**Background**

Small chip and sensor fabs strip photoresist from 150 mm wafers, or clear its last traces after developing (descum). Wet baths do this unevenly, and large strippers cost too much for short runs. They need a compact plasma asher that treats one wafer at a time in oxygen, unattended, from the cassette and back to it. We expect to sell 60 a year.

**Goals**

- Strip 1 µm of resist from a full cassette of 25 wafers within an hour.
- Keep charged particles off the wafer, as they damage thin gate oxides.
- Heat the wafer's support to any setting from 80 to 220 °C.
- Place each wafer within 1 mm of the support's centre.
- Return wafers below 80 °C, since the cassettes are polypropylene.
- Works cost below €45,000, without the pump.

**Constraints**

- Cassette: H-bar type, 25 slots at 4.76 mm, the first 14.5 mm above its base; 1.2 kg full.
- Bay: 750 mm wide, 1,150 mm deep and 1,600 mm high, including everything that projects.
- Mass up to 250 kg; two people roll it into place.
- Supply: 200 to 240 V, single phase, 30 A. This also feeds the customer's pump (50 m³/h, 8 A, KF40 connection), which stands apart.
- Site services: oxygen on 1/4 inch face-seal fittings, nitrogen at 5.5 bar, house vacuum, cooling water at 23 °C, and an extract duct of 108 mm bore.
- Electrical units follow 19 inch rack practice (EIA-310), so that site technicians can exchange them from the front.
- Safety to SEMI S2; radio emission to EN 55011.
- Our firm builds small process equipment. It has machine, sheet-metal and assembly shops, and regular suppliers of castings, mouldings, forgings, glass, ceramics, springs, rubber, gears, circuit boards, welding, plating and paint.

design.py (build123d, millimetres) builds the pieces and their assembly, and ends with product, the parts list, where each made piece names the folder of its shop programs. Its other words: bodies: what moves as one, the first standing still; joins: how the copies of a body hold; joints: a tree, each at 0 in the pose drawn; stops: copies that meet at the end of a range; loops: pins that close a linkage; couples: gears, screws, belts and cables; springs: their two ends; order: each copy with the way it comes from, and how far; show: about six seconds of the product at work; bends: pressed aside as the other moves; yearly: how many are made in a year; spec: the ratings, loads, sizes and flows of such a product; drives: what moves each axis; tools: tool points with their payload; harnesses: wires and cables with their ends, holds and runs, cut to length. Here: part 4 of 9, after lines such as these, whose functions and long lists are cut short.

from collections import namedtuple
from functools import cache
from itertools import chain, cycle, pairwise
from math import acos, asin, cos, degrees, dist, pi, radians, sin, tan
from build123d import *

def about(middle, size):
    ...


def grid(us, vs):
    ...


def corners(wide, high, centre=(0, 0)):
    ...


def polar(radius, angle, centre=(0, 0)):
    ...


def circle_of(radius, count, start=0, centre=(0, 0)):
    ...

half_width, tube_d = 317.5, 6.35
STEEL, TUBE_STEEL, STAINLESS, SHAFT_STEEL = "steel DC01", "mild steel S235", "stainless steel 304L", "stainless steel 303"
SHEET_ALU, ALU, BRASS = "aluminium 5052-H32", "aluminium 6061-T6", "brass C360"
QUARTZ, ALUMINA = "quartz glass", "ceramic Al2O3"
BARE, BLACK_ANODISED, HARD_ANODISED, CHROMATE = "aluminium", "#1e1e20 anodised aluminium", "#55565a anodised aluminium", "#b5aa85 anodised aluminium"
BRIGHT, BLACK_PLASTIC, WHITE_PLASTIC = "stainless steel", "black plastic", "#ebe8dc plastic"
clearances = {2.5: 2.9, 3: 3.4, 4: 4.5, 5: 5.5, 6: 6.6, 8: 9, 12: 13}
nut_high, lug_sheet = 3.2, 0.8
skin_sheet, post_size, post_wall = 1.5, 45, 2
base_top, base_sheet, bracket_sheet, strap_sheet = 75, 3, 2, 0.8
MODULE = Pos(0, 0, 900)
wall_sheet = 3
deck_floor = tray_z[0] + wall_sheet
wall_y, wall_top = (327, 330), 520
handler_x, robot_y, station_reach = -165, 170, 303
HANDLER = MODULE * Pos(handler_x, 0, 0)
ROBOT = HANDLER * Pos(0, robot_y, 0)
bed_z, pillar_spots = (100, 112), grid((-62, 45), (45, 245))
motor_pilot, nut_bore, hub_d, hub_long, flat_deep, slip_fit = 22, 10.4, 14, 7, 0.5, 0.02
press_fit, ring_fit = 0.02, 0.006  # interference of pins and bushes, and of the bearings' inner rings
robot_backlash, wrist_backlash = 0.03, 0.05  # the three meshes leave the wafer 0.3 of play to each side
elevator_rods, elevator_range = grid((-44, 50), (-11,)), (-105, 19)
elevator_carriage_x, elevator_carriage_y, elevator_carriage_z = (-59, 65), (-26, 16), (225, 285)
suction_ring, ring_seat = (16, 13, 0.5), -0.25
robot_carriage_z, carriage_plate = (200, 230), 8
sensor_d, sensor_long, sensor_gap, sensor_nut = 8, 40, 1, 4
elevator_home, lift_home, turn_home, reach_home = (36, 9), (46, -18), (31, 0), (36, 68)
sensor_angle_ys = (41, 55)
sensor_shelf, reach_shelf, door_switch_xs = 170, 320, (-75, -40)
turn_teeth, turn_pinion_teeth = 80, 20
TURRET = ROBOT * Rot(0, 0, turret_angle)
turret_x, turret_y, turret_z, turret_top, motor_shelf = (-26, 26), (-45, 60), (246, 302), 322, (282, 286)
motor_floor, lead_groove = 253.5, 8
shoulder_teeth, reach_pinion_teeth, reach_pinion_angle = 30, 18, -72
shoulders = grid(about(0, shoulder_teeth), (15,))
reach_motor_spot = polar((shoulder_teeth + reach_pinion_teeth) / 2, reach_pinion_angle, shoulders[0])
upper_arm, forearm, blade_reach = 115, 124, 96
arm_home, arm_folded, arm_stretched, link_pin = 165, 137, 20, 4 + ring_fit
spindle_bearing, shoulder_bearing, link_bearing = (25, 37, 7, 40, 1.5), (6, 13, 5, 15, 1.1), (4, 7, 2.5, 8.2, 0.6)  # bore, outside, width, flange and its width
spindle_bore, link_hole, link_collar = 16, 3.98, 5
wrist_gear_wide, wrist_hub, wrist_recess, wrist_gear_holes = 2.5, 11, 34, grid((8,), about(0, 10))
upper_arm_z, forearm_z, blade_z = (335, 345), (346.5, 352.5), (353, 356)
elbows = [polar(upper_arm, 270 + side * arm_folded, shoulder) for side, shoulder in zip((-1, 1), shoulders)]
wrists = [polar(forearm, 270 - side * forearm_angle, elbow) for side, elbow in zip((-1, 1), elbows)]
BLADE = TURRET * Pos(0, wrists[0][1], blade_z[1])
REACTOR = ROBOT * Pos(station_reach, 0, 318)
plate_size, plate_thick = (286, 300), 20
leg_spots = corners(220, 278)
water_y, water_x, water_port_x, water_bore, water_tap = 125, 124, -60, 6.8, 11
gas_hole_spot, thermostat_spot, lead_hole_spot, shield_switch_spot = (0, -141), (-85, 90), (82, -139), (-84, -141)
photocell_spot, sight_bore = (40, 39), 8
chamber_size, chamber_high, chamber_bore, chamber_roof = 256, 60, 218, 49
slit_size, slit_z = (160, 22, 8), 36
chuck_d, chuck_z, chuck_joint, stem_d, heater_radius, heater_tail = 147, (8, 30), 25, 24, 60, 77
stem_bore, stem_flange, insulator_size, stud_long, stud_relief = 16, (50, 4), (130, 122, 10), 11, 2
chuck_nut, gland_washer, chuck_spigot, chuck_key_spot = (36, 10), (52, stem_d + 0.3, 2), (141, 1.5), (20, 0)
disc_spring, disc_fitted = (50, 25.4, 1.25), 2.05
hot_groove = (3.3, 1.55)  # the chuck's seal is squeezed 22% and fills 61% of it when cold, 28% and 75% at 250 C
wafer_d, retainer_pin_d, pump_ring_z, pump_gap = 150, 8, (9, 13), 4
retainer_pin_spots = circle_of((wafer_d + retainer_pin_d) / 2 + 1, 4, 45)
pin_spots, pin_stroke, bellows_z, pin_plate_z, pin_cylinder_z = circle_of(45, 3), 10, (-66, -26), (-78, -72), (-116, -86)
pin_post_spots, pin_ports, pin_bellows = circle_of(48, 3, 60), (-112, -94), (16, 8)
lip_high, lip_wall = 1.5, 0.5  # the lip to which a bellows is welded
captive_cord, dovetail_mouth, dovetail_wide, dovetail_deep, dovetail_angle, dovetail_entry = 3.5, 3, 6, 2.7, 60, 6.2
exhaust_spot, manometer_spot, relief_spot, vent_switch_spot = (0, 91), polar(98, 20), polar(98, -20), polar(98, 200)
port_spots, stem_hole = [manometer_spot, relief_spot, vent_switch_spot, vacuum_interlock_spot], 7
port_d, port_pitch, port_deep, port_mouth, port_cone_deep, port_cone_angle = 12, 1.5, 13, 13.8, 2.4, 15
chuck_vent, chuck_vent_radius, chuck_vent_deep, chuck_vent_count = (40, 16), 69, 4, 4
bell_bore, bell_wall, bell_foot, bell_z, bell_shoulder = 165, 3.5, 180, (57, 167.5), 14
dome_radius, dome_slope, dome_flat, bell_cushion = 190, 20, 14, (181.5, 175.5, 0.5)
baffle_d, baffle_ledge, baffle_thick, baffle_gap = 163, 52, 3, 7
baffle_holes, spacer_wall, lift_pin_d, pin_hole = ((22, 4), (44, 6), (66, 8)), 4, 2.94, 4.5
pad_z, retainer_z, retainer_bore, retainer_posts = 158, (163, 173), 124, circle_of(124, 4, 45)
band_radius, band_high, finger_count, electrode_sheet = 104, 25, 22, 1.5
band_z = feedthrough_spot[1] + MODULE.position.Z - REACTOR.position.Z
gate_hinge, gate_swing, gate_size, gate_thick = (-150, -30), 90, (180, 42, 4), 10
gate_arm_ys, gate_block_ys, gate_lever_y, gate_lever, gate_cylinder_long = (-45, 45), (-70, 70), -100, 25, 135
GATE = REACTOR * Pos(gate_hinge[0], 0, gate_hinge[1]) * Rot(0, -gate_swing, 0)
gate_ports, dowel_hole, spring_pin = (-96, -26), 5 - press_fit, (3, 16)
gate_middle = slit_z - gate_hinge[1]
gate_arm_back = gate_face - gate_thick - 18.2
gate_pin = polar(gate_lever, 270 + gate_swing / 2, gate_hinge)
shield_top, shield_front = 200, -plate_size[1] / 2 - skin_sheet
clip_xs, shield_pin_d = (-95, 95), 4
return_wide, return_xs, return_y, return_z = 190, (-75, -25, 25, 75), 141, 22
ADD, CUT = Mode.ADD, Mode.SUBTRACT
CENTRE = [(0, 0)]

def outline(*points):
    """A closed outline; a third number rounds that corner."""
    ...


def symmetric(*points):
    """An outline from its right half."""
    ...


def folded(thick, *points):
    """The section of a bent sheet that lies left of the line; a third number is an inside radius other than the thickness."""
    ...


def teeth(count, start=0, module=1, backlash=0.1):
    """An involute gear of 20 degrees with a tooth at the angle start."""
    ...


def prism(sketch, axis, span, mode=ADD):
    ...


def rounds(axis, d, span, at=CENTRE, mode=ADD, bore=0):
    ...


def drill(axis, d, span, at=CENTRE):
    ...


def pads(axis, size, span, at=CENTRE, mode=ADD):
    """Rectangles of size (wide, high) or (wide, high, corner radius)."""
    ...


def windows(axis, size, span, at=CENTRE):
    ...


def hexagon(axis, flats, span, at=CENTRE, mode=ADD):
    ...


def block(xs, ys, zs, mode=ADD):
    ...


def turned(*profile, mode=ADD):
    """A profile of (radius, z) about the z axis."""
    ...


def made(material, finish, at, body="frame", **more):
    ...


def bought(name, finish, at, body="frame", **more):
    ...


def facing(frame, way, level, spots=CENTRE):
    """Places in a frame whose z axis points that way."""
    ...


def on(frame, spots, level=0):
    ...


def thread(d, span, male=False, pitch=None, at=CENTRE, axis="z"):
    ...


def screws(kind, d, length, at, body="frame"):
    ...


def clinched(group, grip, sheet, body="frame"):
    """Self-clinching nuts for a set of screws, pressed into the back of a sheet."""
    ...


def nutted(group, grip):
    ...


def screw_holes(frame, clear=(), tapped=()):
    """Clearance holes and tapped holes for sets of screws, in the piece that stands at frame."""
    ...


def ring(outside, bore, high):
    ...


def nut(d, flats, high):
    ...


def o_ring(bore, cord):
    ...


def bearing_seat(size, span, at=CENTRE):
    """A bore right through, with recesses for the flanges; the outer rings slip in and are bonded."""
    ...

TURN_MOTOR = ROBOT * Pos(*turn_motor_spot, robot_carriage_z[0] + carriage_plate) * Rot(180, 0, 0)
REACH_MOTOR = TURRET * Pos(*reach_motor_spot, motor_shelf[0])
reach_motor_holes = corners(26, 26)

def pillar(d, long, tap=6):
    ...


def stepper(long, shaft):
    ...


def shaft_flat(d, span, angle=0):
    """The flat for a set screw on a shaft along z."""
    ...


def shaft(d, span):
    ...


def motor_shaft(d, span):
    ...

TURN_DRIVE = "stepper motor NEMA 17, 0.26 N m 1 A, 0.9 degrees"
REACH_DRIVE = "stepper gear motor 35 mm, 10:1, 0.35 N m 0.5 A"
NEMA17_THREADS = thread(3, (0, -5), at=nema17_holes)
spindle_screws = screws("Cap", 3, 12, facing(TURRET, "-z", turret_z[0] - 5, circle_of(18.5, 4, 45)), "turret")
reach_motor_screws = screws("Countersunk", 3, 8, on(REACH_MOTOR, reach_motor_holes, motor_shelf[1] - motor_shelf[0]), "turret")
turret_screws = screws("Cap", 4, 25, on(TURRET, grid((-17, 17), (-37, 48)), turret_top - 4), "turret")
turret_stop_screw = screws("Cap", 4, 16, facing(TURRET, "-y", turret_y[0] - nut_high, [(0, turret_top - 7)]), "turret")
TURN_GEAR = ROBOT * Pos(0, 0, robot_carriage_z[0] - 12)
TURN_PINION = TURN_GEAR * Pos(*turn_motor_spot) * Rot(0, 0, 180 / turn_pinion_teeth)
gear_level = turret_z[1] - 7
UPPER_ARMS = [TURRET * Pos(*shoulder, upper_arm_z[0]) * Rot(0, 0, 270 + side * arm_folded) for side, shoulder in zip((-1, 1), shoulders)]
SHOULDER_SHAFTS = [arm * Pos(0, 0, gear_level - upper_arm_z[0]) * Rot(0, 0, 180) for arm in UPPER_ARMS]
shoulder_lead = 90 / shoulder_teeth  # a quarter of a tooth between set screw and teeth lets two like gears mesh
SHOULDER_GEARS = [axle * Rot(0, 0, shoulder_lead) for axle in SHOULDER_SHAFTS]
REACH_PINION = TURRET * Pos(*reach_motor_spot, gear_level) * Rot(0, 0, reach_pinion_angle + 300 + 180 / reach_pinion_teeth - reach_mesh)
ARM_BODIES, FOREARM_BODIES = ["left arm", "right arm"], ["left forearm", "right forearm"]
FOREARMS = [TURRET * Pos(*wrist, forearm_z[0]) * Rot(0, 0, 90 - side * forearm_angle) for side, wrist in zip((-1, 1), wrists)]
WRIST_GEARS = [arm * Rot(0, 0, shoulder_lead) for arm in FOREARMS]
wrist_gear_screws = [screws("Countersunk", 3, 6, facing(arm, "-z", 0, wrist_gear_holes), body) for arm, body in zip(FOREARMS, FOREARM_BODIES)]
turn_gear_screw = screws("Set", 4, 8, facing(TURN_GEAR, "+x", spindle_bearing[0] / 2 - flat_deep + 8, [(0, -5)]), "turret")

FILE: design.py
@made(BRASS, "brass", TURN_GEAR, "turret")
def make_turn_gear():
    with BuildPart() as gear:
        prism(teeth(turn_teeth, backlash=robot_backlash), "z", (0, 8))
        rounds("z", 42, (-10, 0))
        rounds("z", 28, (8, 12))
        drill("z", spindle_bearing[0], (-10, 12))
        drill("z", 10, (0, 8), [turn_home])
        screw_holes(TURN_GEAR, tapped=[turn_gear_screw])
    return gear.part


def hub_gear(count, wide, bore, screw_angle=0, backlash=0.1):
    with BuildPart() as gear:
        prism(teeth(count, backlash=backlash), "z", (0, wide))
        rounds("z", hub_d, (-hub_long, 0))
        drill("z", bore, (-hub_long, wide))
        with Locations(Rot(0, 0, screw_angle) * Pos(hub_d / 4, 0, -hub_long / 2) * Rot(0, 90, 0)):
            Cylinder(1.5, hub_d / 2, mode=CUT)
    return gear.part


@made(SHAFT_STEEL, BRIGHT, TURN_PINION, "turn rotor")
def make_turn_pinion():
    return hub_gear(turn_pinion_teeth, 8, 5, backlash=robot_backlash)


@bought(TURN_DRIVE, "blackened steel", TURN_MOTOR, "lift", grams=220, threads=NEMA17_THREADS)
def make_turn_motor():
    return stepper(34, 5)


@bought(TURN_DRIVE, BRIGHT, TURN_MOTOR * Rot(0, 0, -180 / turn_pinion_teeth), "turn rotor", grams=9)
def make_turn_motor_shaft():
    return motor_shaft(5, (-30, 27))


@made(ALU, CHROMATE, TURRET, "turret")
def make_turret_body():
    with BuildPart() as body:
        block(turret_x, turret_y, turret_z)
        windows("x", (62, motor_shelf[0] - motor_floor, 5.5), turret_x, [(0, (motor_shelf[0] + motor_floor) / 2)])
        block(turret_x, (-29, 36), (motor_shelf[1], turret_z[1]), CUT)
        windows("z", (60, 12.2, 6.1), motor_shelf, [(reach_motor_spot[0] - 23.9, reach_motor_spot[1])])
        drill("z", spindle_bore, (turret_z[0], motor_shelf[0]))
        drill("x", lead_groove, (0, turret_x[1]), [(0, motor_floor)])  # for the sensor's lead
        screw_holes(TURRET, [reach_motor_screws], [spindle_screws, turret_screws])
    return body.part


@made(ALU, CHROMATE, TURRET, "turret")
def make_turret_head():
    span = (turret_z[1], turret_top)
    with BuildPart() as head:
        block(turret_x, turret_y, span)
        bearing_seat(shoulder_bearing, span, shoulders)
        drill("z", 8, (turret_top - 4, turret_top), grid((-17, 17), (-37, 48)))
        screw_holes(TURRET, [turret_screws], [sensor_angle_screws, turret_stop_screw])
    return head.part


@bought(REACH_DRIVE, "blackened steel", REACH_MOTOR, "turret", grams=150, threads=thread(3, (0, -5), at=reach_motor_holes))
def make_reach_motor():
    with BuildPart() as case:
        pads("z", (35, 35, 4), (-27, 0))
        rounds("z", 12, (0, 2))
        drill("z", 5.1, (-10, 2))
        drill("z", 3, (-5, 0), reach_motor_holes)
    return case.part


@bought(REACH_DRIVE, BRIGHT, REACH_PINION * Pos(0, 0, motor_shelf[0] - gear_level), "reach rotor", grams=4)
def make_reach_motor_shaft():
    return motor_shaft(5, (-10, 18))


@made(SHAFT_STEEL, BRIGHT, REACH_PINION, "reach rotor")
def make_reach_pinion():
    return hub_gear(reach_pinion_teeth, 5, 5, backlash=robot_backlash)


@made(BRASS, "brass", SHOULDER_GEARS, ARM_BODIES)
def make_shoulder_gear():
    return hub_gear(shoulder_teeth, 5, 6, -shoulder_lead, robot_backlash)


@made(SHAFT_STEEL, BRIGHT, SHOULDER_SHAFTS, ARM_BODIES)
def make_shoulder_shaft():
    head, shoulder, seat, top = [z - gear_level for z in (turret_z[1], turret_top, *upper_arm_z)]
    d, low = shoulder_bearing[0], -hub_long
    journal, stub = (d + ring_fit) / 2, (d - slip_fit) / 2
    with BuildPart() as axle:
        turned((0, low), (stub - 0.4, low), (stub, low + 0.4), (stub, head - 1), (journal, head), (journal, shoulder), (4, shoulder), (4, seat), (stub, seat),
               (stub, top - 0.4), (stub - 0.4, top), (0, top))
        shaft_flat(d, (low, 0))
        shaft_flat(d, (seat + 2, top))
    return axle.part


@made(ALU, BLACK_ANODISED, UPPER_ARMS, ARM_BODIES)
def make_upper_arm():
    span = (0, upper_arm_z[1] - upper_arm_z[0])
    with BuildPart() as arm:
        prism(outline((-8, -9, 4), (upper_arm + 6, -7, 5), (upper_arm + 6, 7, 5), (-8, 9, 4)), "z", span)
        drill("z", shoulder_bearing[0], span)
        drill("z", link_hole, span, [(upper_arm, 0)])
        drill("x", 3, (-8, 0), [(0, 5)])
    return arm.part


@made(ALU, BLACK_ANODISED, FOREARMS, FOREARM_BODIES)
def make_forearm():
    span = (0, forearm_z[1] - forearm_z[0])
    with BuildPart() as link:
        prism(outline((-9.5, -9.5, 9), (forearm + 7, -7, 6.5), (forearm + 7, 7, 6.5), (-9.5, 9.5, 9)), "z", span)
        rounds("z", wrist_recess, (0, wrist_gear_wide), mode=CUT, bore=wrist_hub - slip_fit)
        drill("z", wrist_gear_screws[0].d, span, wrist_gear_holes)
        bearing_seat(link_bearing, span, [(0, 0), (forearm, 0)])
    return link.part


def wrist_gear():
    """The two mesh, which keeps the blade straight. PEEK runs dry on polished steel; 60 K of warmth take up 0.012 of the backlash."""
    with BuildPart() as gear:
        prism(teeth(shoulder_teeth, backlash=wrist_backlash), "z", (0, wrist_gear_wide))
        drill("z", wrist_hub, (0, wrist_gear_wide))
        screw_holes(WRIST_GEARS[0], wrist_gear_screws[:1])
    return gear.part


@made(SHAFT_STEEL, BRIGHT, WRIST_GEARS[0], FOREARM_BODIES[0])
def make_left_wrist_gear():
    return wrist_gear()


@made("PEEK", "#b9a98a plastic", WRIST_GEARS[1], FOREARM_BODIES[1])
def make_right_wrist_gear():
    return wrist_gear()


@made(SHAFT_STEEL, BRIGHT, on(TURRET, elbows, forearm_z[1]), ARM_BODIES)
def make_elbow_pin():
    with BuildPart() as pin:
        turned((0, -16), (1.7, -16), (link_pin / 2, -15.4), (link_pin / 2, 0), (link_collar / 2, 0), (link_collar / 2, 1), (0, 1))
    return pin.part


@made(SHAFT_STEEL, BRIGHT, facing(TURRET, "-z", forearm_z[0], wrists), "blade")
def make_wrist_pin():
    with BuildPart() as pin:
        turned((0, -9.5), (1.8, -9.5), (link_pin / 2, -9.2), (link_pin / 2, 0), (link_collar / 2, 0), (link_collar / 2, 1), (0, 1))
    return pin.part


blade_tail, channel_y, channel_size = 46, (-blade_reach, 41), (3, 1.1)
foil_wide, foil_head, foil_z = 7, 17, (ring_seat - 0.2, ring_seat)
BLADE_PORT, port_high = BLADE * Pos(0, channel_y[1] - 3, blade_z[0] - blade_z[1]), 5
# The port is bedded in sealant
blade_port_screws = screws("Cap", 2.5, 4, facing(BLADE_PORT, "-z", -1.5, grid((-5.5, 5.5), (3.5,))), "blade")


def foil_shape(play, span, mode=ADD):
    """A strip over the whole channel, with a round head on which the suction ring lies."""
    pads("z", (foil_wide + play, channel_y[1] - channel_y[0] + 1 + play, 2), span, [(0, sum(channel_y) / 2)], mode)
    rounds("z", foil_head + play, span, [(0, -blade_reach)], mode)


@made(ALU, HARD_ANODISED, BLADE, "blade")
def make_wafer_blade():
    root = blade_z[0] - blade_z[1]
    with BuildPart() as blade:
        prism(symmetric((12, -blade_reach - 12, 11.9), (12, -16, 3), (24, -16, 2), (24, 16, 2), (8, 16, 3), (8, blade_tail, 2)), "z", (root, 0))
        block((-24, 24), (-blade_reach - 12, -19), (root, -1.7), CUT)
        foil_shape(0.2, (foil_z[0], 0), CUT)
        windows("z", (channel_size[0], channel_y[1] - channel_y[0], channel_size[0] / 2), (-channel_size[1], 0), [(0, sum(channel_y) / 2 - 1.5)])
        drill("z", 2, (root, 0), [(0, channel_y[1] - 3)])
        drill("z", link_hole, (root, 0), grid(about(0, shoulder_teeth), (0,)))
        screw_holes(BLADE, tapped=[blade_port_screws])
    return blade.part


@made("stainless steel 304", "#55565a steel", BLADE, "blade")
def make_channel_foil():
    with BuildPart() as foil:
        foil_shape(0, foil_z)
        drill("z", channel_size[0], foil_z, [(0, -blade_reach)])
    return foil.part


@made(ALU, HARD_ANODISED, BLADE_PORT, "blade")
def make_blade_port():
    with BuildPart() as port_block:
        pads("z", (16, 12, 1), (-1.5, 0), [(0, 2)])
        pads("z", (5.6, 12), (-port_high, 0), [(0, 2)])
        drill("z", 1.5, (-port_high / 2, 0))
        drill("y", 2, (-2.3, 8), [(0, -port_high / 2)])
        screw_holes(BLADE_PORT, [blade_port_screws])
    return port_block.part


@bought("capillary tube 2 x 0.25, 10 long, 304", BRIGHT, facing(BLADE_PORT, "+y", 3, [(0, -port_high / 2)]), "blade", grams=0.1)
def make_blade_nipple():
    return ring(1.96, 1.5, 10)


# ---------------------------------------------------------------- Home sensors

# Each looks up at a carriage, an upper arm or the hole in the turn gear: its frame, the height of its target, and the plate that holds it
homes = [(HANDLER * Pos(*elevator_home), elevator_carriage_z[0] + elevator_range[0], bed_z),
         (ROBOT * Pos(*lift_home), robot_carriage_z[0], (sensor_shelf - bracket_sheet, sensor_shelf)),
         (ROBOT * Pos(*turn_home), TURN_GEAR.position.Z - ROBOT.position.Z, (sensor_shelf - bracket_sheet, sensor_shelf)),
         (TURRET * Pos(*reach_home), upper_arm_z[0], (reach_shelf - skin_sheet, reach_shelf))]
HOME_BODIES = ["frame"] * 3 + ["turret"]
sensor_stand_screws = screws("Pan", 4, 10, on(ROBOT, grid((48,), (-20, 2)), bed_z[1] + bracket_sheet))
sensor_angle_screws = screws("Pan", 3, 6, facing(TURRET, "+x", turret_x[1] + skin_sheet, grid(sensor_angle_ys, (reach_shelf - 13,))), "turret")


@bought("inductive proximity switch M8 x 1, 5 to 24 V, NPN, range 4 mm", "nickel", [frame * Pos(0, 0, target - sensor_gap) for frame, target, _ in homes], HOME_BODIES,
        grams=14, threads=thread(sensor_d, (0, -sensor_long), True, 1))
def make_home_sensor():
    return shaft(sensor_d, (-sensor_long, 0))


@bought("thin nut M8 x 1", "nickel", [frame * Pos(0, 0, z) for frame, _, (low, top) in homes for z in (low - sensor_nut, top)], [body for body in HOME_BODIES for _ in range(2)],
        grams=2, threads=thread(sensor_d, (0, sensor_nut), pitch=1))
def make_sensor_nut():
    return nut(sensor_d, 12, sensor_nut)


@made(STEEL, "zinc steel", ROBOT)
def make_sensor_stand():
    with BuildPart() as stand:
        prism(folded(bracket_sheet, (41, bed_z[1]), (60, bed_z[1]), (60, sensor_shelf), (23, sensor_shelf)), "y", (-26, 8))
        drill("z", clearances[sensor_d], (sensor_shelf - bracket_sheet, sensor_shelf), [lift_home, turn_home])
        screw_holes(ROBOT, [sensor_stand_screws])
    return stand.part


@made(SHEET_ALU, BARE, TURRET, "turret")
def make_sensor_angle():
    x, y = reach_home
    with BuildPart() as angle:
        prism(folded(skin_sheet, (x + 8, reach_shelf), (turret_x[1], reach_shelf), (turret_x[1], turret_z[1])), "y", (sensor_angle_ys[0] - 5, y + 8))
        drill("z", clearances[sensor_d], (reach_shelf - skin_sheet, reach_shelf), [reach_home])
        screw_holes(TURRET, [sensor_angle_screws])
    return angle.part


# ---------------------------------------------------------------- Reactor

def under_plate(spots, down=0):
    return facing(REACTOR, "-z", -plate_thick - down, spots)


PINS = [REACTOR * Rot(0, 0, 120 * k) * Pos(*pin_spots[0]) for k in range(len(pin_spots))]
bellows_holes, exhaust_holes, pin_cylinder_holes = circle_of(13, 3), corners(48, 34), corners(25.5, 25.5)
leg_screws = screws("Cap", 6, 30, on(REACTOR, leg_spots))
chamber_holes = corners(224, 224)
chamber_screws = screws("Cap", 6, 65, on(REACTOR, chamber_holes, chamber_high - 7))
exhaust_screws = screws("Cap", 4, 16, facing(REACTOR * Pos(*exhaust_spot), "-z", -plate_thick - 8, exhaust_holes))
bellows_screws = screws("Cap", 3, 12, [p for pin in PINS for p in facing(pin, "-z", bellows_z[1], bellows_holes)])
stem_screws = screws("Cap", 3, 10, facing(REACTOR, "-z", pin_plate_z[0], pin_spots), "pins")
pin_rod_screw = screws("Countersunk", 4, 12, on(REACTOR, CENTRE, pin_plate_z[1]), "pins")
pin_cylinder_screws = screws("Cap", 4, 16, facing(REACTOR, "-z", pin_cylinder_z[0] - 6, pin_cylinder_holes))
pin_post_screws = screws("Cap", 4, 16, facing(REACTOR, "-z", pin_cylinder_z[0] - 6, pin_post_spots))
chuck_screws = screws("Cap", 3, 10, facing(REACTOR, "-z", chuck_z[0] - stem_flange[1], circle_of(20, 4, 45)))
retainer_screws = screws("Cap", 4, 20, on(REACTOR, retainer_posts, retainer_z[1]))
gate_block_screws = screws("Cap", 4, 30, under_plate(grid((-134, -121), gate_block_ys), 21))
pivot_screws = screws("Cap", 4, 16, under_plate(grid(about(gate_pin[0] + gate_cylinder_long, 32), (gate_lever_y,)), 8))
gate_screws = screws("Cap", 4, 25, facing(GATE, "-x", gate_arm_back - strap_sheet, grid(gate_arm_ys, about(gate_middle, 16))), "gate")
GATE_SHAFT, GATE_LEVER = GATE * Rot(-90, 0, 90), GATE * Pos(0, gate_lever_y, 0) * Rot(0, gate_swing / 2, 0)
clip_screws = screws("Hexagon", 4, 10, facing(REACTOR, "-y", shield_front - 0.8, grid(clip_xs, (-plate_thick / 2,))))
water_ports = grid((water_port_x,), (-water_y, water_y))
# The plugs and fittings of the water passage go in with thread sealant
water_plugs = screws("Set", 8, 8, facing(REACTOR, "+x", plate_size[0] / 2, grid((-water_y, water_y), (-plate_thick / 2,)))
                     + facing(REACTOR, "-y", -plate_size[1] / 2, [(water_x, -plate_thick / 2)]))
PHOTOCELL, photocell_holes, photocell_flange = facing(REACTOR, "-y", -chamber_size / 2, [photocell_spot])[0], grid((0,), (-13, 13)), 4
photocell_screws = screws("Cap", 3, 10, on(PHOTOCELL, photocell_holes, photocell_flange))
THERMOSTAT, thermostat_holes = under_plate([thermostat_spot])[0], grid((-12, 12), (0,))
thermostat_screws = screws("Pan", 3, 6, on(THERMOSTAT, thermostat_holes, 1))
return_plate_screws = screws("Pan", 4, 8, on(REACTOR, grid(return_xs, (return_y,)), strap_sheet))
return_wall_screws = screws("Hexagon", 4, 10, facing(REACTOR, "-y", wall_y[0] - robot_y - strap_sheet, grid(return_xs, (return_z,))))
return_nuts = clinched(return_wall_screws, strap_sheet + wall_sheet + bracket_sheet, "Matcher box")
RISER_CLAMP, riser_clamp_size = REACTOR * Pos(0, -85, retainer_z[1]), (26, 10, 23)
riser_clamp_screws = screws("Pan", 3, 20, facing(RISER_CLAMP, "-z", retainer_z[0] - retainer_z[1], grid((-8, 8), (0,))))
SHIELD_SWITCH, shield_switch_holes = under_plate([shield_switch_spot])[0], grid((-7, 7), (0,))
shield_switch_screws = screws("Pan", 3, 20, on(SHIELD_SWITCH, shield_switch_holes, 14))
shield_pin_spots, shield_pin_foot = grid((-90, 90), (-plate_thick / 2,)), plate_size[0] / 2 - 8


def seal_groove(bore, cord, face, into, at=CENTRE):
    """A face groove that squeezes its O-ring by a quarter."""
    rounds("z", bore + 2.7 * cord, (face, face + into * 0.75 * cord), at, CUT, bore)


def dovetail(middle, face):
    """The section of a groove that holds its O-ring, as (across, into the piece)."""
    land = dovetail_deep - (dovetail_wide - dovetail_mouth) / 2 * tan(radians(dovetail_angle))
    flank = [(dovetail_mouth / 2, 0), (dovetail_mouth / 2, land), (dovetail_wide / 2, dovetail_deep)]
    return [(middle + side * u, face + v) for side in (1, -1) for u, v in flank[::side]]


def seated(frame, cord, face, into, at=CENTRE):
    return on(frame, at, face + into * 0.375 * cord)


chamber_seal, bell_seal, exhaust_seal, bellows_seal, stem_seal, chuck_seal = (228, 3.5), (167, 3), (40, 3), (11, 2), (stem_d - 0.5, 3), (24, 2)


port_throat = port_mouth / 2 - port_cone_deep * tan(radians(port_cone_angle))
port_thread_start = port_cone_deep + port_throat - port_d / 2


def boss_port():
    """The room of an ISO 6149 port, from its mouth inward."""
    with BuildPart() as room:
        turned((0, 0), (port_mouth / 2, 0), (port_throat, port_cone_deep), (port_d / 2, port_thread_start), (port_d / 2, port_deep), (0, port_deep))
    return room.part


@made(ALU, HARD_ANODISED, REACTOR, threads=thread(6, (-plate_thick, -plate_thick + 12), at=pin_post_spots)
      + thread(port_d, (port_thread_start - plate_thick, port_deep - plate_thick), pitch=port_pitch, at=port_spots))
def make_base_plate():  # masked bare under the chamber's rim, the return strap and the shield
    through, right, front = (-plate_thick, 0), plate_size[0] / 2, -plate_size[1] / 2
    ports = [boss_port().moved(Pos(*at, -plate_thick)) for at in port_spots]
    with BuildPart() as plate:
        pads("z", (*plate_size, 4), through)
        drill("z", stem_d + 0.2, through)
        drill("z", stem_d + 1.5 * stem_seal[1], (-plate_thick, -plate_thick + 4))
        drill("z", 35, through, [exhaust_spot])
        drill("z", stem_hole, through, pin_spots + port_spots)
        add(ports, mode=CUT)
        with BuildSketch():  # grooves under insulator and pump ring: the room under the chuck is pumped from below, not past the wafer
            with PolarLocations(chuck_vent_radius, chuck_vent_count, 45):
                SlotOverall(*chuck_vent)
        extrude(amount=-chuck_vent_deep, mode=CUT)
        drill("z", spring_pin[0], (-9, 0), [chuck_key_spot])
        drill("z", 6, (-plate_thick, -plate_thick + 12), pin_post_spots)
        drill("x", water_bore, (water_port_x - 4, right), grid((-water_y, water_y), (-plate_thick / 2,)))
        drill("y", water_bore, (front, water_y + 2), [(water_x, -plate_thick / 2)])
        drill("x", water_plugs.d, (right - water_tap, right), grid((-water_y, water_y), (-plate_thick / 2,)))
        drill("y", water_plugs.d, (front, front + water_tap), [(water_x, -plate_thick / 2)])
        drill("z", 8, (-plate_thick, -plate_thick / 2 + 1), water_ports)
        drill("x", shield_pin_d - press_fit, (shield_pin_foot - 1, right), shield_pin_spots)
        drill("z", 8, through, [gas_hole_spot, lead_hole_spot])
        screw_holes(REACTOR, [leg_screws], [chamber_screws, exhaust_screws, bellows_screws, gate_block_screws, pivot_screws, clip_screws, shield_switch_screws,
                                            thermostat_screws, return_plate_screws])
    return plate.part


@bought("straight fitting M8 for tube 1/4", "brass", under_plate(water_ports[1:]), grams=14, threads=thread(8, (0, -6), True))
def make_water_fitting():
    with BuildPart() as fitting:
        hexagon("z", 13, (0, 16))
        rounds("z", 8, (-6, 0))
        drill("z", 5, (-6, 16))
    return fitting.part


@bought("water flow switch, reed contact 24 V, shuts above 2 l/min, M8 to tube 1/4", "brass", under_plate(water_ports[:1]), grams=70, threads=thread(8, (0, -6), True))
def make_flow_switch():
    with BuildPart() as switch:
        hexagon("z", 13, (0, 56))
        rounds("z", 18, (18, 46))
        rounds("z", 8, (-6, 0))
        drill("z", 5, (-6, 56))
    return switch.part


@bought("lead-through sleeve 8 x 20, bore 6.4", "black rubber", on(REACTOR, [lead_hole_spot]), grams=1, material="silicone")
def make_lead_grommet():
    with BuildPart() as sleeve:
        turned((3.2, -plate_thick), (4, -plate_thick), (4, 0), (6, 0), (6, 2), (3.2, 2))
    return sleeve.part


@bought("through cross M8 for three tubes 1/4 and one of 4, 316L", BRIGHT, under_plate([gas_hole_spot]), grams=30, material="stainless steel 316L", threads=thread(8, (0, -plate_thick), True))
def make_gas_tee():
    with BuildPart() as tee:
        pads("z", (13, 13, 2), (0, 30))
        hexagon("x", 12, (-18, 18), [(0, 14)])
        rounds("z", 8, (-plate_thick, 0))
        rounds("z", tube_d, (-plate_thick - 10, 0))
        drill("z", 4, (-plate_thick - 10, 30))
        drill("x", 3.8, (-18, 18), [(0, 14)])
    return tee.part


leg_long = REACTOR.position.Z - MODULE.position.Z - plate_thick - deck_floor


@made(ALU, BARE, on(REACTOR, leg_spots, -plate_thick - leg_long))
def make_reactor_leg():
    return pillar(20, leg_long)


@made(ALU, HARD_ANODISED, REACTOR, threads=thread(6, (chamber_high, chamber_high - 12), at=retainer_posts))
def make_chamber():  # masked bare outside its seal and under the ground strap
    with BuildPart() as chamber:
        pads("z", (chamber_size, chamber_size, 8), (0, chamber_high))
        drill("z", chamber_bore, (0, chamber_roof))
        drill("z", baffle_d - 6, (chamber_roof, baffle_ledge))
        drill("z", baffle_d + 1, (baffle_ledge, bell_z[0]))
        drill("z", bell_foot + 2, (bell_z[0] - bell_cushion[2], chamber_high))
        seal_groove(*chamber_seal, 0, 1)
        seal_groove(*bell_seal, bell_z[0], -1)
        windows("x", slit_size, (-chamber_size / 2, -60), [(0, slit_z)])
        drill("y", sight_bore, (-chamber_size / 2, -90), [photocell_spot])
        drill("z", 11, (chamber_high - 7, chamber_high), chamber_holes)
        drill("z", 6, (chamber_high - 12, chamber_high), retainer_posts)
        screw_holes(REACTOR, [chamber_screws], [ground_screw, photocell_screws])
    return chamber.part


@bought("ORING 228x3.5", "black rubber", seated(REACTOR, chamber_seal[1], 0, 1), material="rubber FKM")
def make_chamber_seal():
    return o_ring(*chamber_seal)


@bought("ORING 167x3", "white rubber", seated(REACTOR, bell_seal[1], bell_z[0], -1), material="silicone")
def make_bell_seal():
    return o_ring(*bell_seal)


@made("PTFE", WHITE_PLASTIC, REACTOR * Pos(0, 0, bell_z[0] - bell_cushion[2]))
def make_bell_cushion():  # outside the seal; it keeps the quartz off the metal under the 2.3 kN of the vacuum
    return ring(*bell_cushion)


@bought("ORING 23.5x3", "black rubber", REACTOR * Pos(0, 0, -plate_thick + 2), material="rubber FKM")
def make_stem_seal():
    return o_ring(*stem_seal)


@made("ceramic ZrO2", "white ceramic", REACTOR)
def make_chuck_insulator():  # at 250 C it and the steel stem conduct about 130 W; with gas and radiation the chuck loses about 300 W
    return ring(*insulator_size)


@made(ALU, HARD_ANODISED, REACTOR)
def make_chuck_body():
    span, (outside, bore, high) = (chuck_z[0], chuck_joint), insulator_size
    with BuildPart() as body:
        rounds("z", chuck_d, span, bore=stem_bore)
        rounds("z", outside + 1.5, (span[0], high), mode=CUT, bore=bore - 2.5)
        rounds("z", 2 * heater_radius + 6.6, (chuck_joint - 6.5, chuck_joint), mode=CUT, bore=2 * heater_radius - 6.6)
        block((-heater_radius, 0), (-7, 7), (chuck_joint - 6.5, chuck_joint), CUT)
        rounds("z", chuck_d, (chuck_joint - chuck_spigot[1], chuck_joint), mode=CUT, bore=chuck_spigot[0] - 0.1)
        drill("z", 6, span, pin_spots)
        screw_holes(REACTOR, tapped=[chuck_screws])
    return body.part


stem_thread, stem_pitch = (-plate_thick - 16, -plate_thick - 2), 1.5


@made(STAINLESS, BRIGHT, REACTOR, threads=thread(stem_d, stem_thread, True, stem_pitch))
def make_chuck_stem():
    foot, top, (across, thick), inner, outer = stem_thread[0], chuck_z[0], stem_flange, stem_bore / 2, stem_d / 2
    with BuildPart() as stem:
        turned((inner, foot), (outer - 1, foot), (outer, foot + 1), (outer, top - thick), (across / 2, top - thick), (across / 2, top), (inner, top))
        rounds("z", chuck_seal[0] + 2 * hot_groove[0], (top - hot_groove[1], top), mode=CUT, bore=chuck_seal[0])
        drill("z", clearances[spring_pin[0]], (top - thick, top), [chuck_key_spot])
        screw_holes(REACTOR, [chuck_screws])
    return stem.part


@bought("ORING 24x2", "black rubber", seated(REACTOR, chuck_seal[1], chuck_z[0], -1), material="rubber FFKM")
def make_chuck_seal():
    return o_ring(*chuck_seal)


@bought("mineral-insulated ring heater 230 V 800 W for brazing in, with two push-in type K thermocouples", BRIGHT, REACTOR * Pos(0, 0, chuck_joint), grams=120, material=STAINLESS)
def make_chuck_heater():
    with BuildPart() as heater:
        rounds("z", 2 * heater_radius + 6.5, (-6.5, 0), bore=2 * heater_radius - 6.5)
        block((-heater_radius, 0), (-6.5, 6.5), (-6.5, 0))
        rounds("z", 13, (-heater_tail, 0))
    return heater.part

@made(ALU, HARD_ANODISED, REACTOR * Pos(0, 0, chuck_joint))
def make_chuck_face():  # wafer chuck 150
    span = (0, chuck_z[1] - chuck_joint)
    with BuildPart() as face:
        rounds("z", chuck_d, span)
        rounds("z", chuck_d, (-chuck_spigot[1], 0), bore=chuck_spigot[0])
        drill("z", pin_hole, span, pin_spots)  # at 250 C these move 0.25 outward
    return face.part


@made("stainless steel 304", BRIGHT, under_plate(CENTRE))
def make_gland_washer():  # closes the stem seal's groove
    return ring(*gland_washer)


@bought("disc spring 50 x 25.4 x 1.25, DIN 2093 C, 2.85 high when free", BRIGHT, under_plate(CENTRE, gland_washer[2]), grams=14, material="stainless spring steel 301")
def make_chuck_spring():  # presses with 1.3 kN, and loses 4% of it as the stem grows 0.06 when hot
    outer, inner, thick = disc_spring[0] / 2, disc_spring[1] / 2, disc_spring[2]
    with BuildPart() as disc:
        turned((outer, 0), (outer, thick), (inner + 1, disc_fitted), (inner, disc_fitted), (inner, disc_fitted - thick), (outer - 1, 0))
    return disc.part


@made(SHAFT_STEEL, BRIGHT, under_plate(CENTRE, gland_washer[2] + disc_fitted), threads=thread(stem_d, (0, chuck_nut[1]), pitch=stem_pitch))
def make_chuck_nut():  # half a turn past touching, with thread locker
    return nut(stem_d, *chuck_nut)


@bought("slotted spring pin 3 x 16, ISO 8752", BRIGHT,
        [REACTOR * Pos(*chuck_key_spot, chuck_z[0] - 0.5 - spring_pin[1]), *facing(GATE, "+x", -spring_pin[1] / 2, grid(gate_arm_ys, (0,))), *facing(GATE_LEVER, "+x", -spring_pin[1] / 2)],
        ["frame"] + ["gate"] * 3, grams=0.5, material="stainless spring steel 301")
def make_spring_pin():  # one keys the chuck, three carry the door's torque
    return shaft(spring_pin[0], (0, spring_pin[1]))


@bought("disc thermostat, opens at 55 C, 250 V 10 A, manual reset, potted, with leads", BLACK_PLASTIC, THERMOSTAT, grams=12)
def make_plate_thermostat():  # cuts the heater when the water fails
    with BuildPart() as thermostat:
        pads("z", (32, 10, 4), (0, 1))
        rounds("z", 16, (0, 16))
        rounds("z", 4, (16, 19))
        drill("z", clearances[3], (0, 1), thermostat_holes)
    return thermostat.part


@made(ALU, HARD_ANODISED, REACTOR)
def make_pump_ring():
    inner, outer, (under, top) = chuck_d / 2 + 0.5, chamber_bore / 2 - pump_gap, pump_ring_z
    with BuildPart() as baffle:
        turned((inner, 0), (inner + 3, 0), (inner + 3, under), (outer, under), (outer, top), (inner, top))
        drill("z", 3, pump_ring_z, retainer_pin_spots)
    return baffle.part


@made(ALUMINA, "white ceramic", on(REACTOR, retainer_pin_spots, pump_ring_z[1]))
def make_retainer_pin():  # keeps the wafer from skating off the chuck
    r, top = retainer_pin_d / 2, chuck_z[1] - pump_ring_z[1]
    with BuildPart() as pin:
        turned((0, -5), (1.45, -5, 0.5), (1.45, 0), (r, 0), (r, top + 1), (r - 2, top + 3), (0, top + 3))
    return pin.part


@made(QUARTZ, "clear", [REACTOR * Pos(0, 0, baffle_ledge + k * (baffle_thick + baffle_gap)) * Rot(0, 0, 15 * k) for k in range(2)])
def make_plasma_baffle():
    with BuildPart() as baffle:
        rounds("z", baffle_d, (0, baffle_thick))
        for radius, d in baffle_holes:
            drill("z", d, (0, baffle_thick), circle_of(radius, 12))
    return baffle.part


@made(QUARTZ, "clear", REACTOR * Pos(0, 0, baffle_ledge + baffle_thick))
def make_baffle_spacer():
    return ring(baffle_d, baffle_d - 2 * spacer_wall, baffle_gap)


gas_stub_top = bell_z[1] + 18.5
riser_level, riser_bore = gas_stub_top + 3.5 - retainer_z[1], 6.3


def bell_profiles(stock=0):
    """Outside and inside, from the rim up to the inlet's mouth. Under vacuum the dome keeps the quartz near 5 MPa of tension, where 6.8 is allowed."""
    (rim, crown), inner, outer, foot = bell_z, bell_bore / 2, bell_bore / 2 + bell_wall, bell_foot / 2
    at_crown, at_shoulder = tan(radians(dome_slope / 2)), tan(radians(45 - dome_slope / 2))
    brow = dome_flat / 2 + dome_radius * at_crown
    eaves = crown - (outer - brow) * tan(radians(dome_slope))
    return ([(foot, rim - stock), (foot, rim + 32, 4), (outer, rim + 40, 4), (outer, eaves, bell_shoulder), (brow, crown, dome_radius), (tube_d / 2, crown, 3), (tube_d / 2, gas_stub_top)],
            [(inner, rim - stock), (inner, eaves - bell_wall * at_shoulder, bell_shoulder - bell_wall), (brow - bell_wall * at_crown, crown - bell_wall, dome_radius - bell_wall),
             (2, crown - bell_wall, 4), (2, gas_stub_top)])


@made(QUARTZ, "clear", REACTOR)
def make_bell():
    outer, inner = bell_profiles()
    with BuildPart() as bell:
        turned(*outer, *reversed(inner))
    return bell.part


@bought("PFA compression elbow for tube 1/4", "white plastic", REACTOR * Pos(0, 0, gas_stub_top), grams=8, material="PFA")
def make_gas_elbow():
    with BuildPart() as elbow:
        hexagon("z", 14, (-12, -2))
        pads("z", (11, 11, 2), (-2, 9))
        rounds("y", 10, (-20, 0), [(0, 3.5)])
        drill("z", tube_d, (-12, 0))
        drill("z", 4, (0, 6))
        drill("y", 3.8, (-20, 0), [(0, 3.5)])
    return elbow.part


@made("PTFE", WHITE_PLASTIC, RISER_CLAMP)
def make_riser_clamp():  # takes the hose's spring and any pull off the bell's inlet
    wide, deep, high = riser_clamp_size
    with BuildPart() as clamp:
        block(about(0, wide), about(0, deep), (0, high))
        drill("y", riser_bore, about(0, deep), [(0, riser_level)])
        screw_holes(RISER_CLAMP, tapped=[riser_clamp_screws])
    return clamp.part


@bought("endpoint photocell with filter and vacuum-tight sapphire window, on an O-ring flange, 15 V", BLACK_ANODISED, PHOTOCELL, grams=25, material=ALU)
def make_endpoint_cell():  # looks across the wafer, under the baffles
    with BuildPart() as cell:
        pads("z", (22, 34, 2), (0, photocell_flange))
        pads("z", (16, 16, 2), (photocell_flange, 18))
        seal_groove(*bellows_seal, 0, 1)
        drill("z", clearances[3], (0, photocell_flange), photocell_holes)
    return cell.part


@made("silicone", "#a8452f rubber", REACTOR * Pos(0, 0, pad_z))
def make_bell_pad():
    return ring(150, retainer_bore, retainer_z[0] - pad_z)


@made("G10 laminate", "#a9b07c plastic", REACTOR)
def make_retaining_ring():
    with BuildPart() as retainer:
        rounds("z", 268, retainer_z, bore=retainer_bore)
        screw_holes(REACTOR, [retainer_screws, riser_clamp_screws])
    return retainer.part


def stud_post(d, long):
    """A post with a relieved M6 stud below and an M4 hole above."""
    with BuildPart() as bar:
        turned((0, -stud_long), (2.3, -stud_long), (3, 0.7 - stud_long), (3, -stud_relief), (2.3, -stud_relief), (2.3, 0), (d / 2, 0), (d / 2, long), (0, long))
        drill("z", 4, (long - 13, long))
    return bar.part


@made("G10 laminate", "#a9b07c plastic", on(REACTOR, retainer_posts, chamber_high), threads=thread(6, (-stud_relief, -stud_long), True))
def make_retainer_post():
    return stud_post(16, retainer_z[0] - chamber_high)


# Electrodes

band_gap, ear_long, ear_hole = 6, 18, 11
POWERED, GROUNDED = REACTOR * Pos(0, 0, band_z), REACTOR * Pos(0, 0, chamber_high + 2 + band_high / 2)
ground_ear = bell_foot / 2 + ear_hole
BAND = POWERED * Rot(0, 0, 180 / finger_count)
# A spring draws each band shut with 33 N, and still with 23 N when the band is 80 K warmer; the ground strap has a nut of its own, between the ears
band_spring, band_spring_wire, band_spring_coils, band_spring_free, band_washer = (8, 16), 1.2, 7, 20, (9, 4.3, 0.8)
ear_face = band_gap / 2 + electrode_sheet
EARS = [BAND * Pos(band_radius + ear_hole, 0), GROUNDED * Pos(ground_ear, 0)]
powered_clamp_screw, ground_clamp_screw = [screws("Hexagon", 4, 35, facing(ear, "+y", ear_face + strap)) for ear, strap in zip(EARS, (0, strap_sheet))]
powered_clamp_nuts, ground_clamp_nuts = [[nutted(screw, strap + 2 * ear_face + band_spring[1] + band_washer[2] + lock) for lock in (0, nut_high)]
                                         for screw, strap in ((powered_clamp_screw, 0), (ground_clamp_screw, strap_sheet))]
ground_strap_nut = nutted(ground_clamp_screw, strap_sheet + electrode_sheet)
ground_screw = screws("Pan", 4, 6, on(REACTOR, [(ground_ear + 4, 20)], chamber_high + 0.8))
strap_screw = screws("Pan", 4, 8, facing(POWERED, "-y", band_radius - 0.08, CENTRE))
strap_nut = nutted(strap_screw, electrode_sheet + 0.88)
feedthrough_in = wall_y[0] - 20 - robot_y
feed_screw = screws("Hexagon", 4, 10, facing(POWERED, "-y", feedthrough_in - 0.8, CENTRE))


def split_band(radius):
    """A rolled band that runs out straight into its two ears."""
    run_out = degrees(asin((band_gap / 2 + 12) / radius))
    with BuildSketch() as section:
        for skin, mode in ((electrode_sheet, ADD), (0, CUT)):
            Circle(radius + skin, mode=mode)
            Polygon((0, 0), polar(radius + skin, -run_out), ((radius + skin) / cos(radians(run_out)), 0), polar(radius + skin, run_out), align=None, mode=mode)
            Rectangle(radius + ear_long, band_gap + 2 * skin, align=(Align.MIN, Align.CENTER), mode=mode)
        for off, bend in ((band_gap / 2 + electrode_sheet, electrode_sheet), (band_gap / 2, 2 * electrode_sheet)):
            fillet([v for v in section.vertices() if abs(abs(v.Y) - off) < 0.01 and v.X < radius + ear_long / 2], bend)
    prism(section.sketch, "z", about(0, band_high))
    drill("y", clearances[4], (-6, 6), [(radius + ear_hole, 0)])


@made(SHEET_ALU, BARE, BAND)
def make_powered_band():
    with BuildPart() as band:
        split_band(band_radius)
        screw_holes(BAND, [strap_screw])
    return band.part


@made("stainless steel 304", BRIGHT, [place for ear in EARS for place in facing(ear, "-y", -ear_face)])
def make_band_spring():
    return ring(band_spring[0], band_spring[0] - 2 * band_spring_wire, band_spring[1])


@bought("ISO7089 M4", BRIGHT, [place for ear in EARS for place in facing(ear, "-y", -ear_face - band_spring[1])])
def make_band_washer():
    return ring(*band_washer)


@made(SHEET_ALU, BARE, [BAND * Rot(0, 0, (k + 1 / 3) * 360 / finger_count) for k in range(finger_count)])
def make_electrode_finger():
    back = band_radius - 0.05
    with BuildPart() as finger:
        prism(folded(electrode_sheet, (bell_bore / 2 + bell_wall, 0), (back - 0.05, 0), (back - 0.5, 10)), "z", about(0, band_high))
    return finger.part


@made(SHEET_ALU, BARE, GROUNDED)
def make_ground_band():
    with BuildPart() as band:
        split_band(bell_foot / 2)
    return band.part


@made("copper ETP", "silver", REACTOR)
def make_ground_strap():
    face = band_gap / 2 + electrode_sheet
    with BuildPart() as strap:
        prism(folded(strap_sheet, (face, chamber_high + 24), (face, chamber_high), (28, chamber_high)), "x", (ground_ear - 6, ground_ear + 14))
        screw_holes(REACTOR, [ground_screw, ground_clamp_screw])
    return strap.part


@made("copper ETP", "silver", POWERED)
def make_power_strap():
    face = band_radius + electrode_sheet
    with BuildPart() as strap:
        prism(folded(strap_sheet, (face, 9), (face, -22, 4), (feedthrough_in, -22, 4), (feedthrough_in, 9)), "x", about(0, 20))
        drill("y", clearances[4], (face, feedthrough_in))
    return strap.part


@made("copper ETP", "silver", REACTOR)
def make_return_strap():  # takes the RF current from the base plate to the matcher, inside the shield
    wall = wall_y[0] - robot_y
    with BuildPart() as strap:
        prism(folded(strap_sheet, (return_y - 8, 0), (wall, 0, 3), (wall, return_z + 9)), "x", about(0, return_wide))
        screw_holes(REACTOR, [return_plate_screws])
        windows("y", (clearances[4], 7, clearances[4] / 2), (wall - strap_sheet, wall), grid(return_xs, (return_z,)))
    return strap.part


# Lift pins

def weld_lip(bellows, face):
    rounds("z", bellows[0], (face - lip_high, face), bore=bellows[0] - 2 * lip_wall)


@made(STAINLESS, BRIGHT, PINS)
def make_bellows_flange():
    span = (bellows_z[1], -plate_thick)
    with BuildPart() as flange:
        rounds("z", 34, span, bore=stem_hole)  # the stem passes 1 mm clear: the cylinder guides it
        weld_lip(pin_bellows, span[0])
        seal_groove(*bellows_seal, -plate_thick, -1)
        drill("z", clearances[3], span, bellows_holes)
    return flange.part


@bought("ORING 11x2", "black rubber", seated(REACTOR, bellows_seal[1], -plate_thick, -1, pin_spots) + seated(PHOTOCELL, bellows_seal[1], 0, 1), material="rubber FKM")
def make_bellows_seal():  # the fourth seals the endpoint cell
    return o_ring(*bellows_seal)


@made("stainless steel 316L", BRIGHT, on(REACTOR, pin_spots, bellows_z[0]))
def make_pin_bellows():  # edge-welded diaphragms, drawn as their envelope
    return ring(*pin_bellows, bellows_z[1] - lip_high - bellows_z[0])


@made(STAINLESS, BRIGHT, PINS, "pins")
def make_pin_stem():
    with BuildPart() as stem:
        turned((0, pin_plate_z[1]), (8, pin_plate_z[1]), (8, bellows_z[0]), (3.5, bellows_z[0]), (3.5, bellows_z[0] + 3), (2.5, bellows_z[0] + 4), (2.5, -8), (0, -8))
        drill("z", 3, (pin_plate_z[1], pin_plate_z[1] + 5))
        drill("z", 3, (-18, -8))
    return stem.part


@made(ALUMINA, "white ceramic", PINS, "pins")
def make_lift_pin():
    with BuildPart() as pin:
        turned((0, -18), (lift_pin_d / 2, -18), (lift_pin_d / 2, chuck_z[1] - 0.4, 1), (0, chuck_z[1] - 0.4))
    return pin.part


@made(ALU, BARE, REACTOR, "pins")
def make_pin_spider():
    with BuildPart() as spider:
        prism(outline(*[(*polar(radius, 120 * k + turn), bend) for k in range(3) for radius, turn, bend in ((55, -10, 6), (55, 10, 6), (18, 60, 8))]), "z", pin_plate_z)
        screw_holes(REACTOR, [stem_screws, pin_rod_screw])
    return spider.part


PIN_CYLINDER = "compact air cylinder, bore 20, stroke 10, double acting, non-rotating"


@bought(PIN_CYLINDER, BARE, REACTOR, grams=90, threads=thread(4, (pin_cylinder_z[0], pin_cylinder_z[0] + 12), at=pin_cylinder_holes))
def make_pin_cylinder():
    low, top = pin_cylinder_z
    with BuildPart() as body:
        pads("z", (36, 36, 4), pin_cylinder_z)
        drill("z", 20, (low + 5, low + 11 + pin_stroke))
        drill("z", 10.05, (low + 5, top))
        drill("y", 4, (-18, -7), grid((0,), pin_ports))
        drill("z", 4, (low, low + 12), pin_cylinder_holes)
    return body.part


@bought(PIN_CYLINDER, BRIGHT, REACTOR, "pins", grams=25)
def make_pin_cylinder_rod():
    low = pin_cylinder_z[0] + 5
    with BuildPart() as rod:
        turned((0, low), (9.97, low), (9.97, low + 6), (5, low + 6), (5, pin_plate_z[0]), (0, pin_plate_z[0]))
        drill("z", 4, (pin_plate_z[0] - 8, pin_plate_z[0]))
    return rod.part
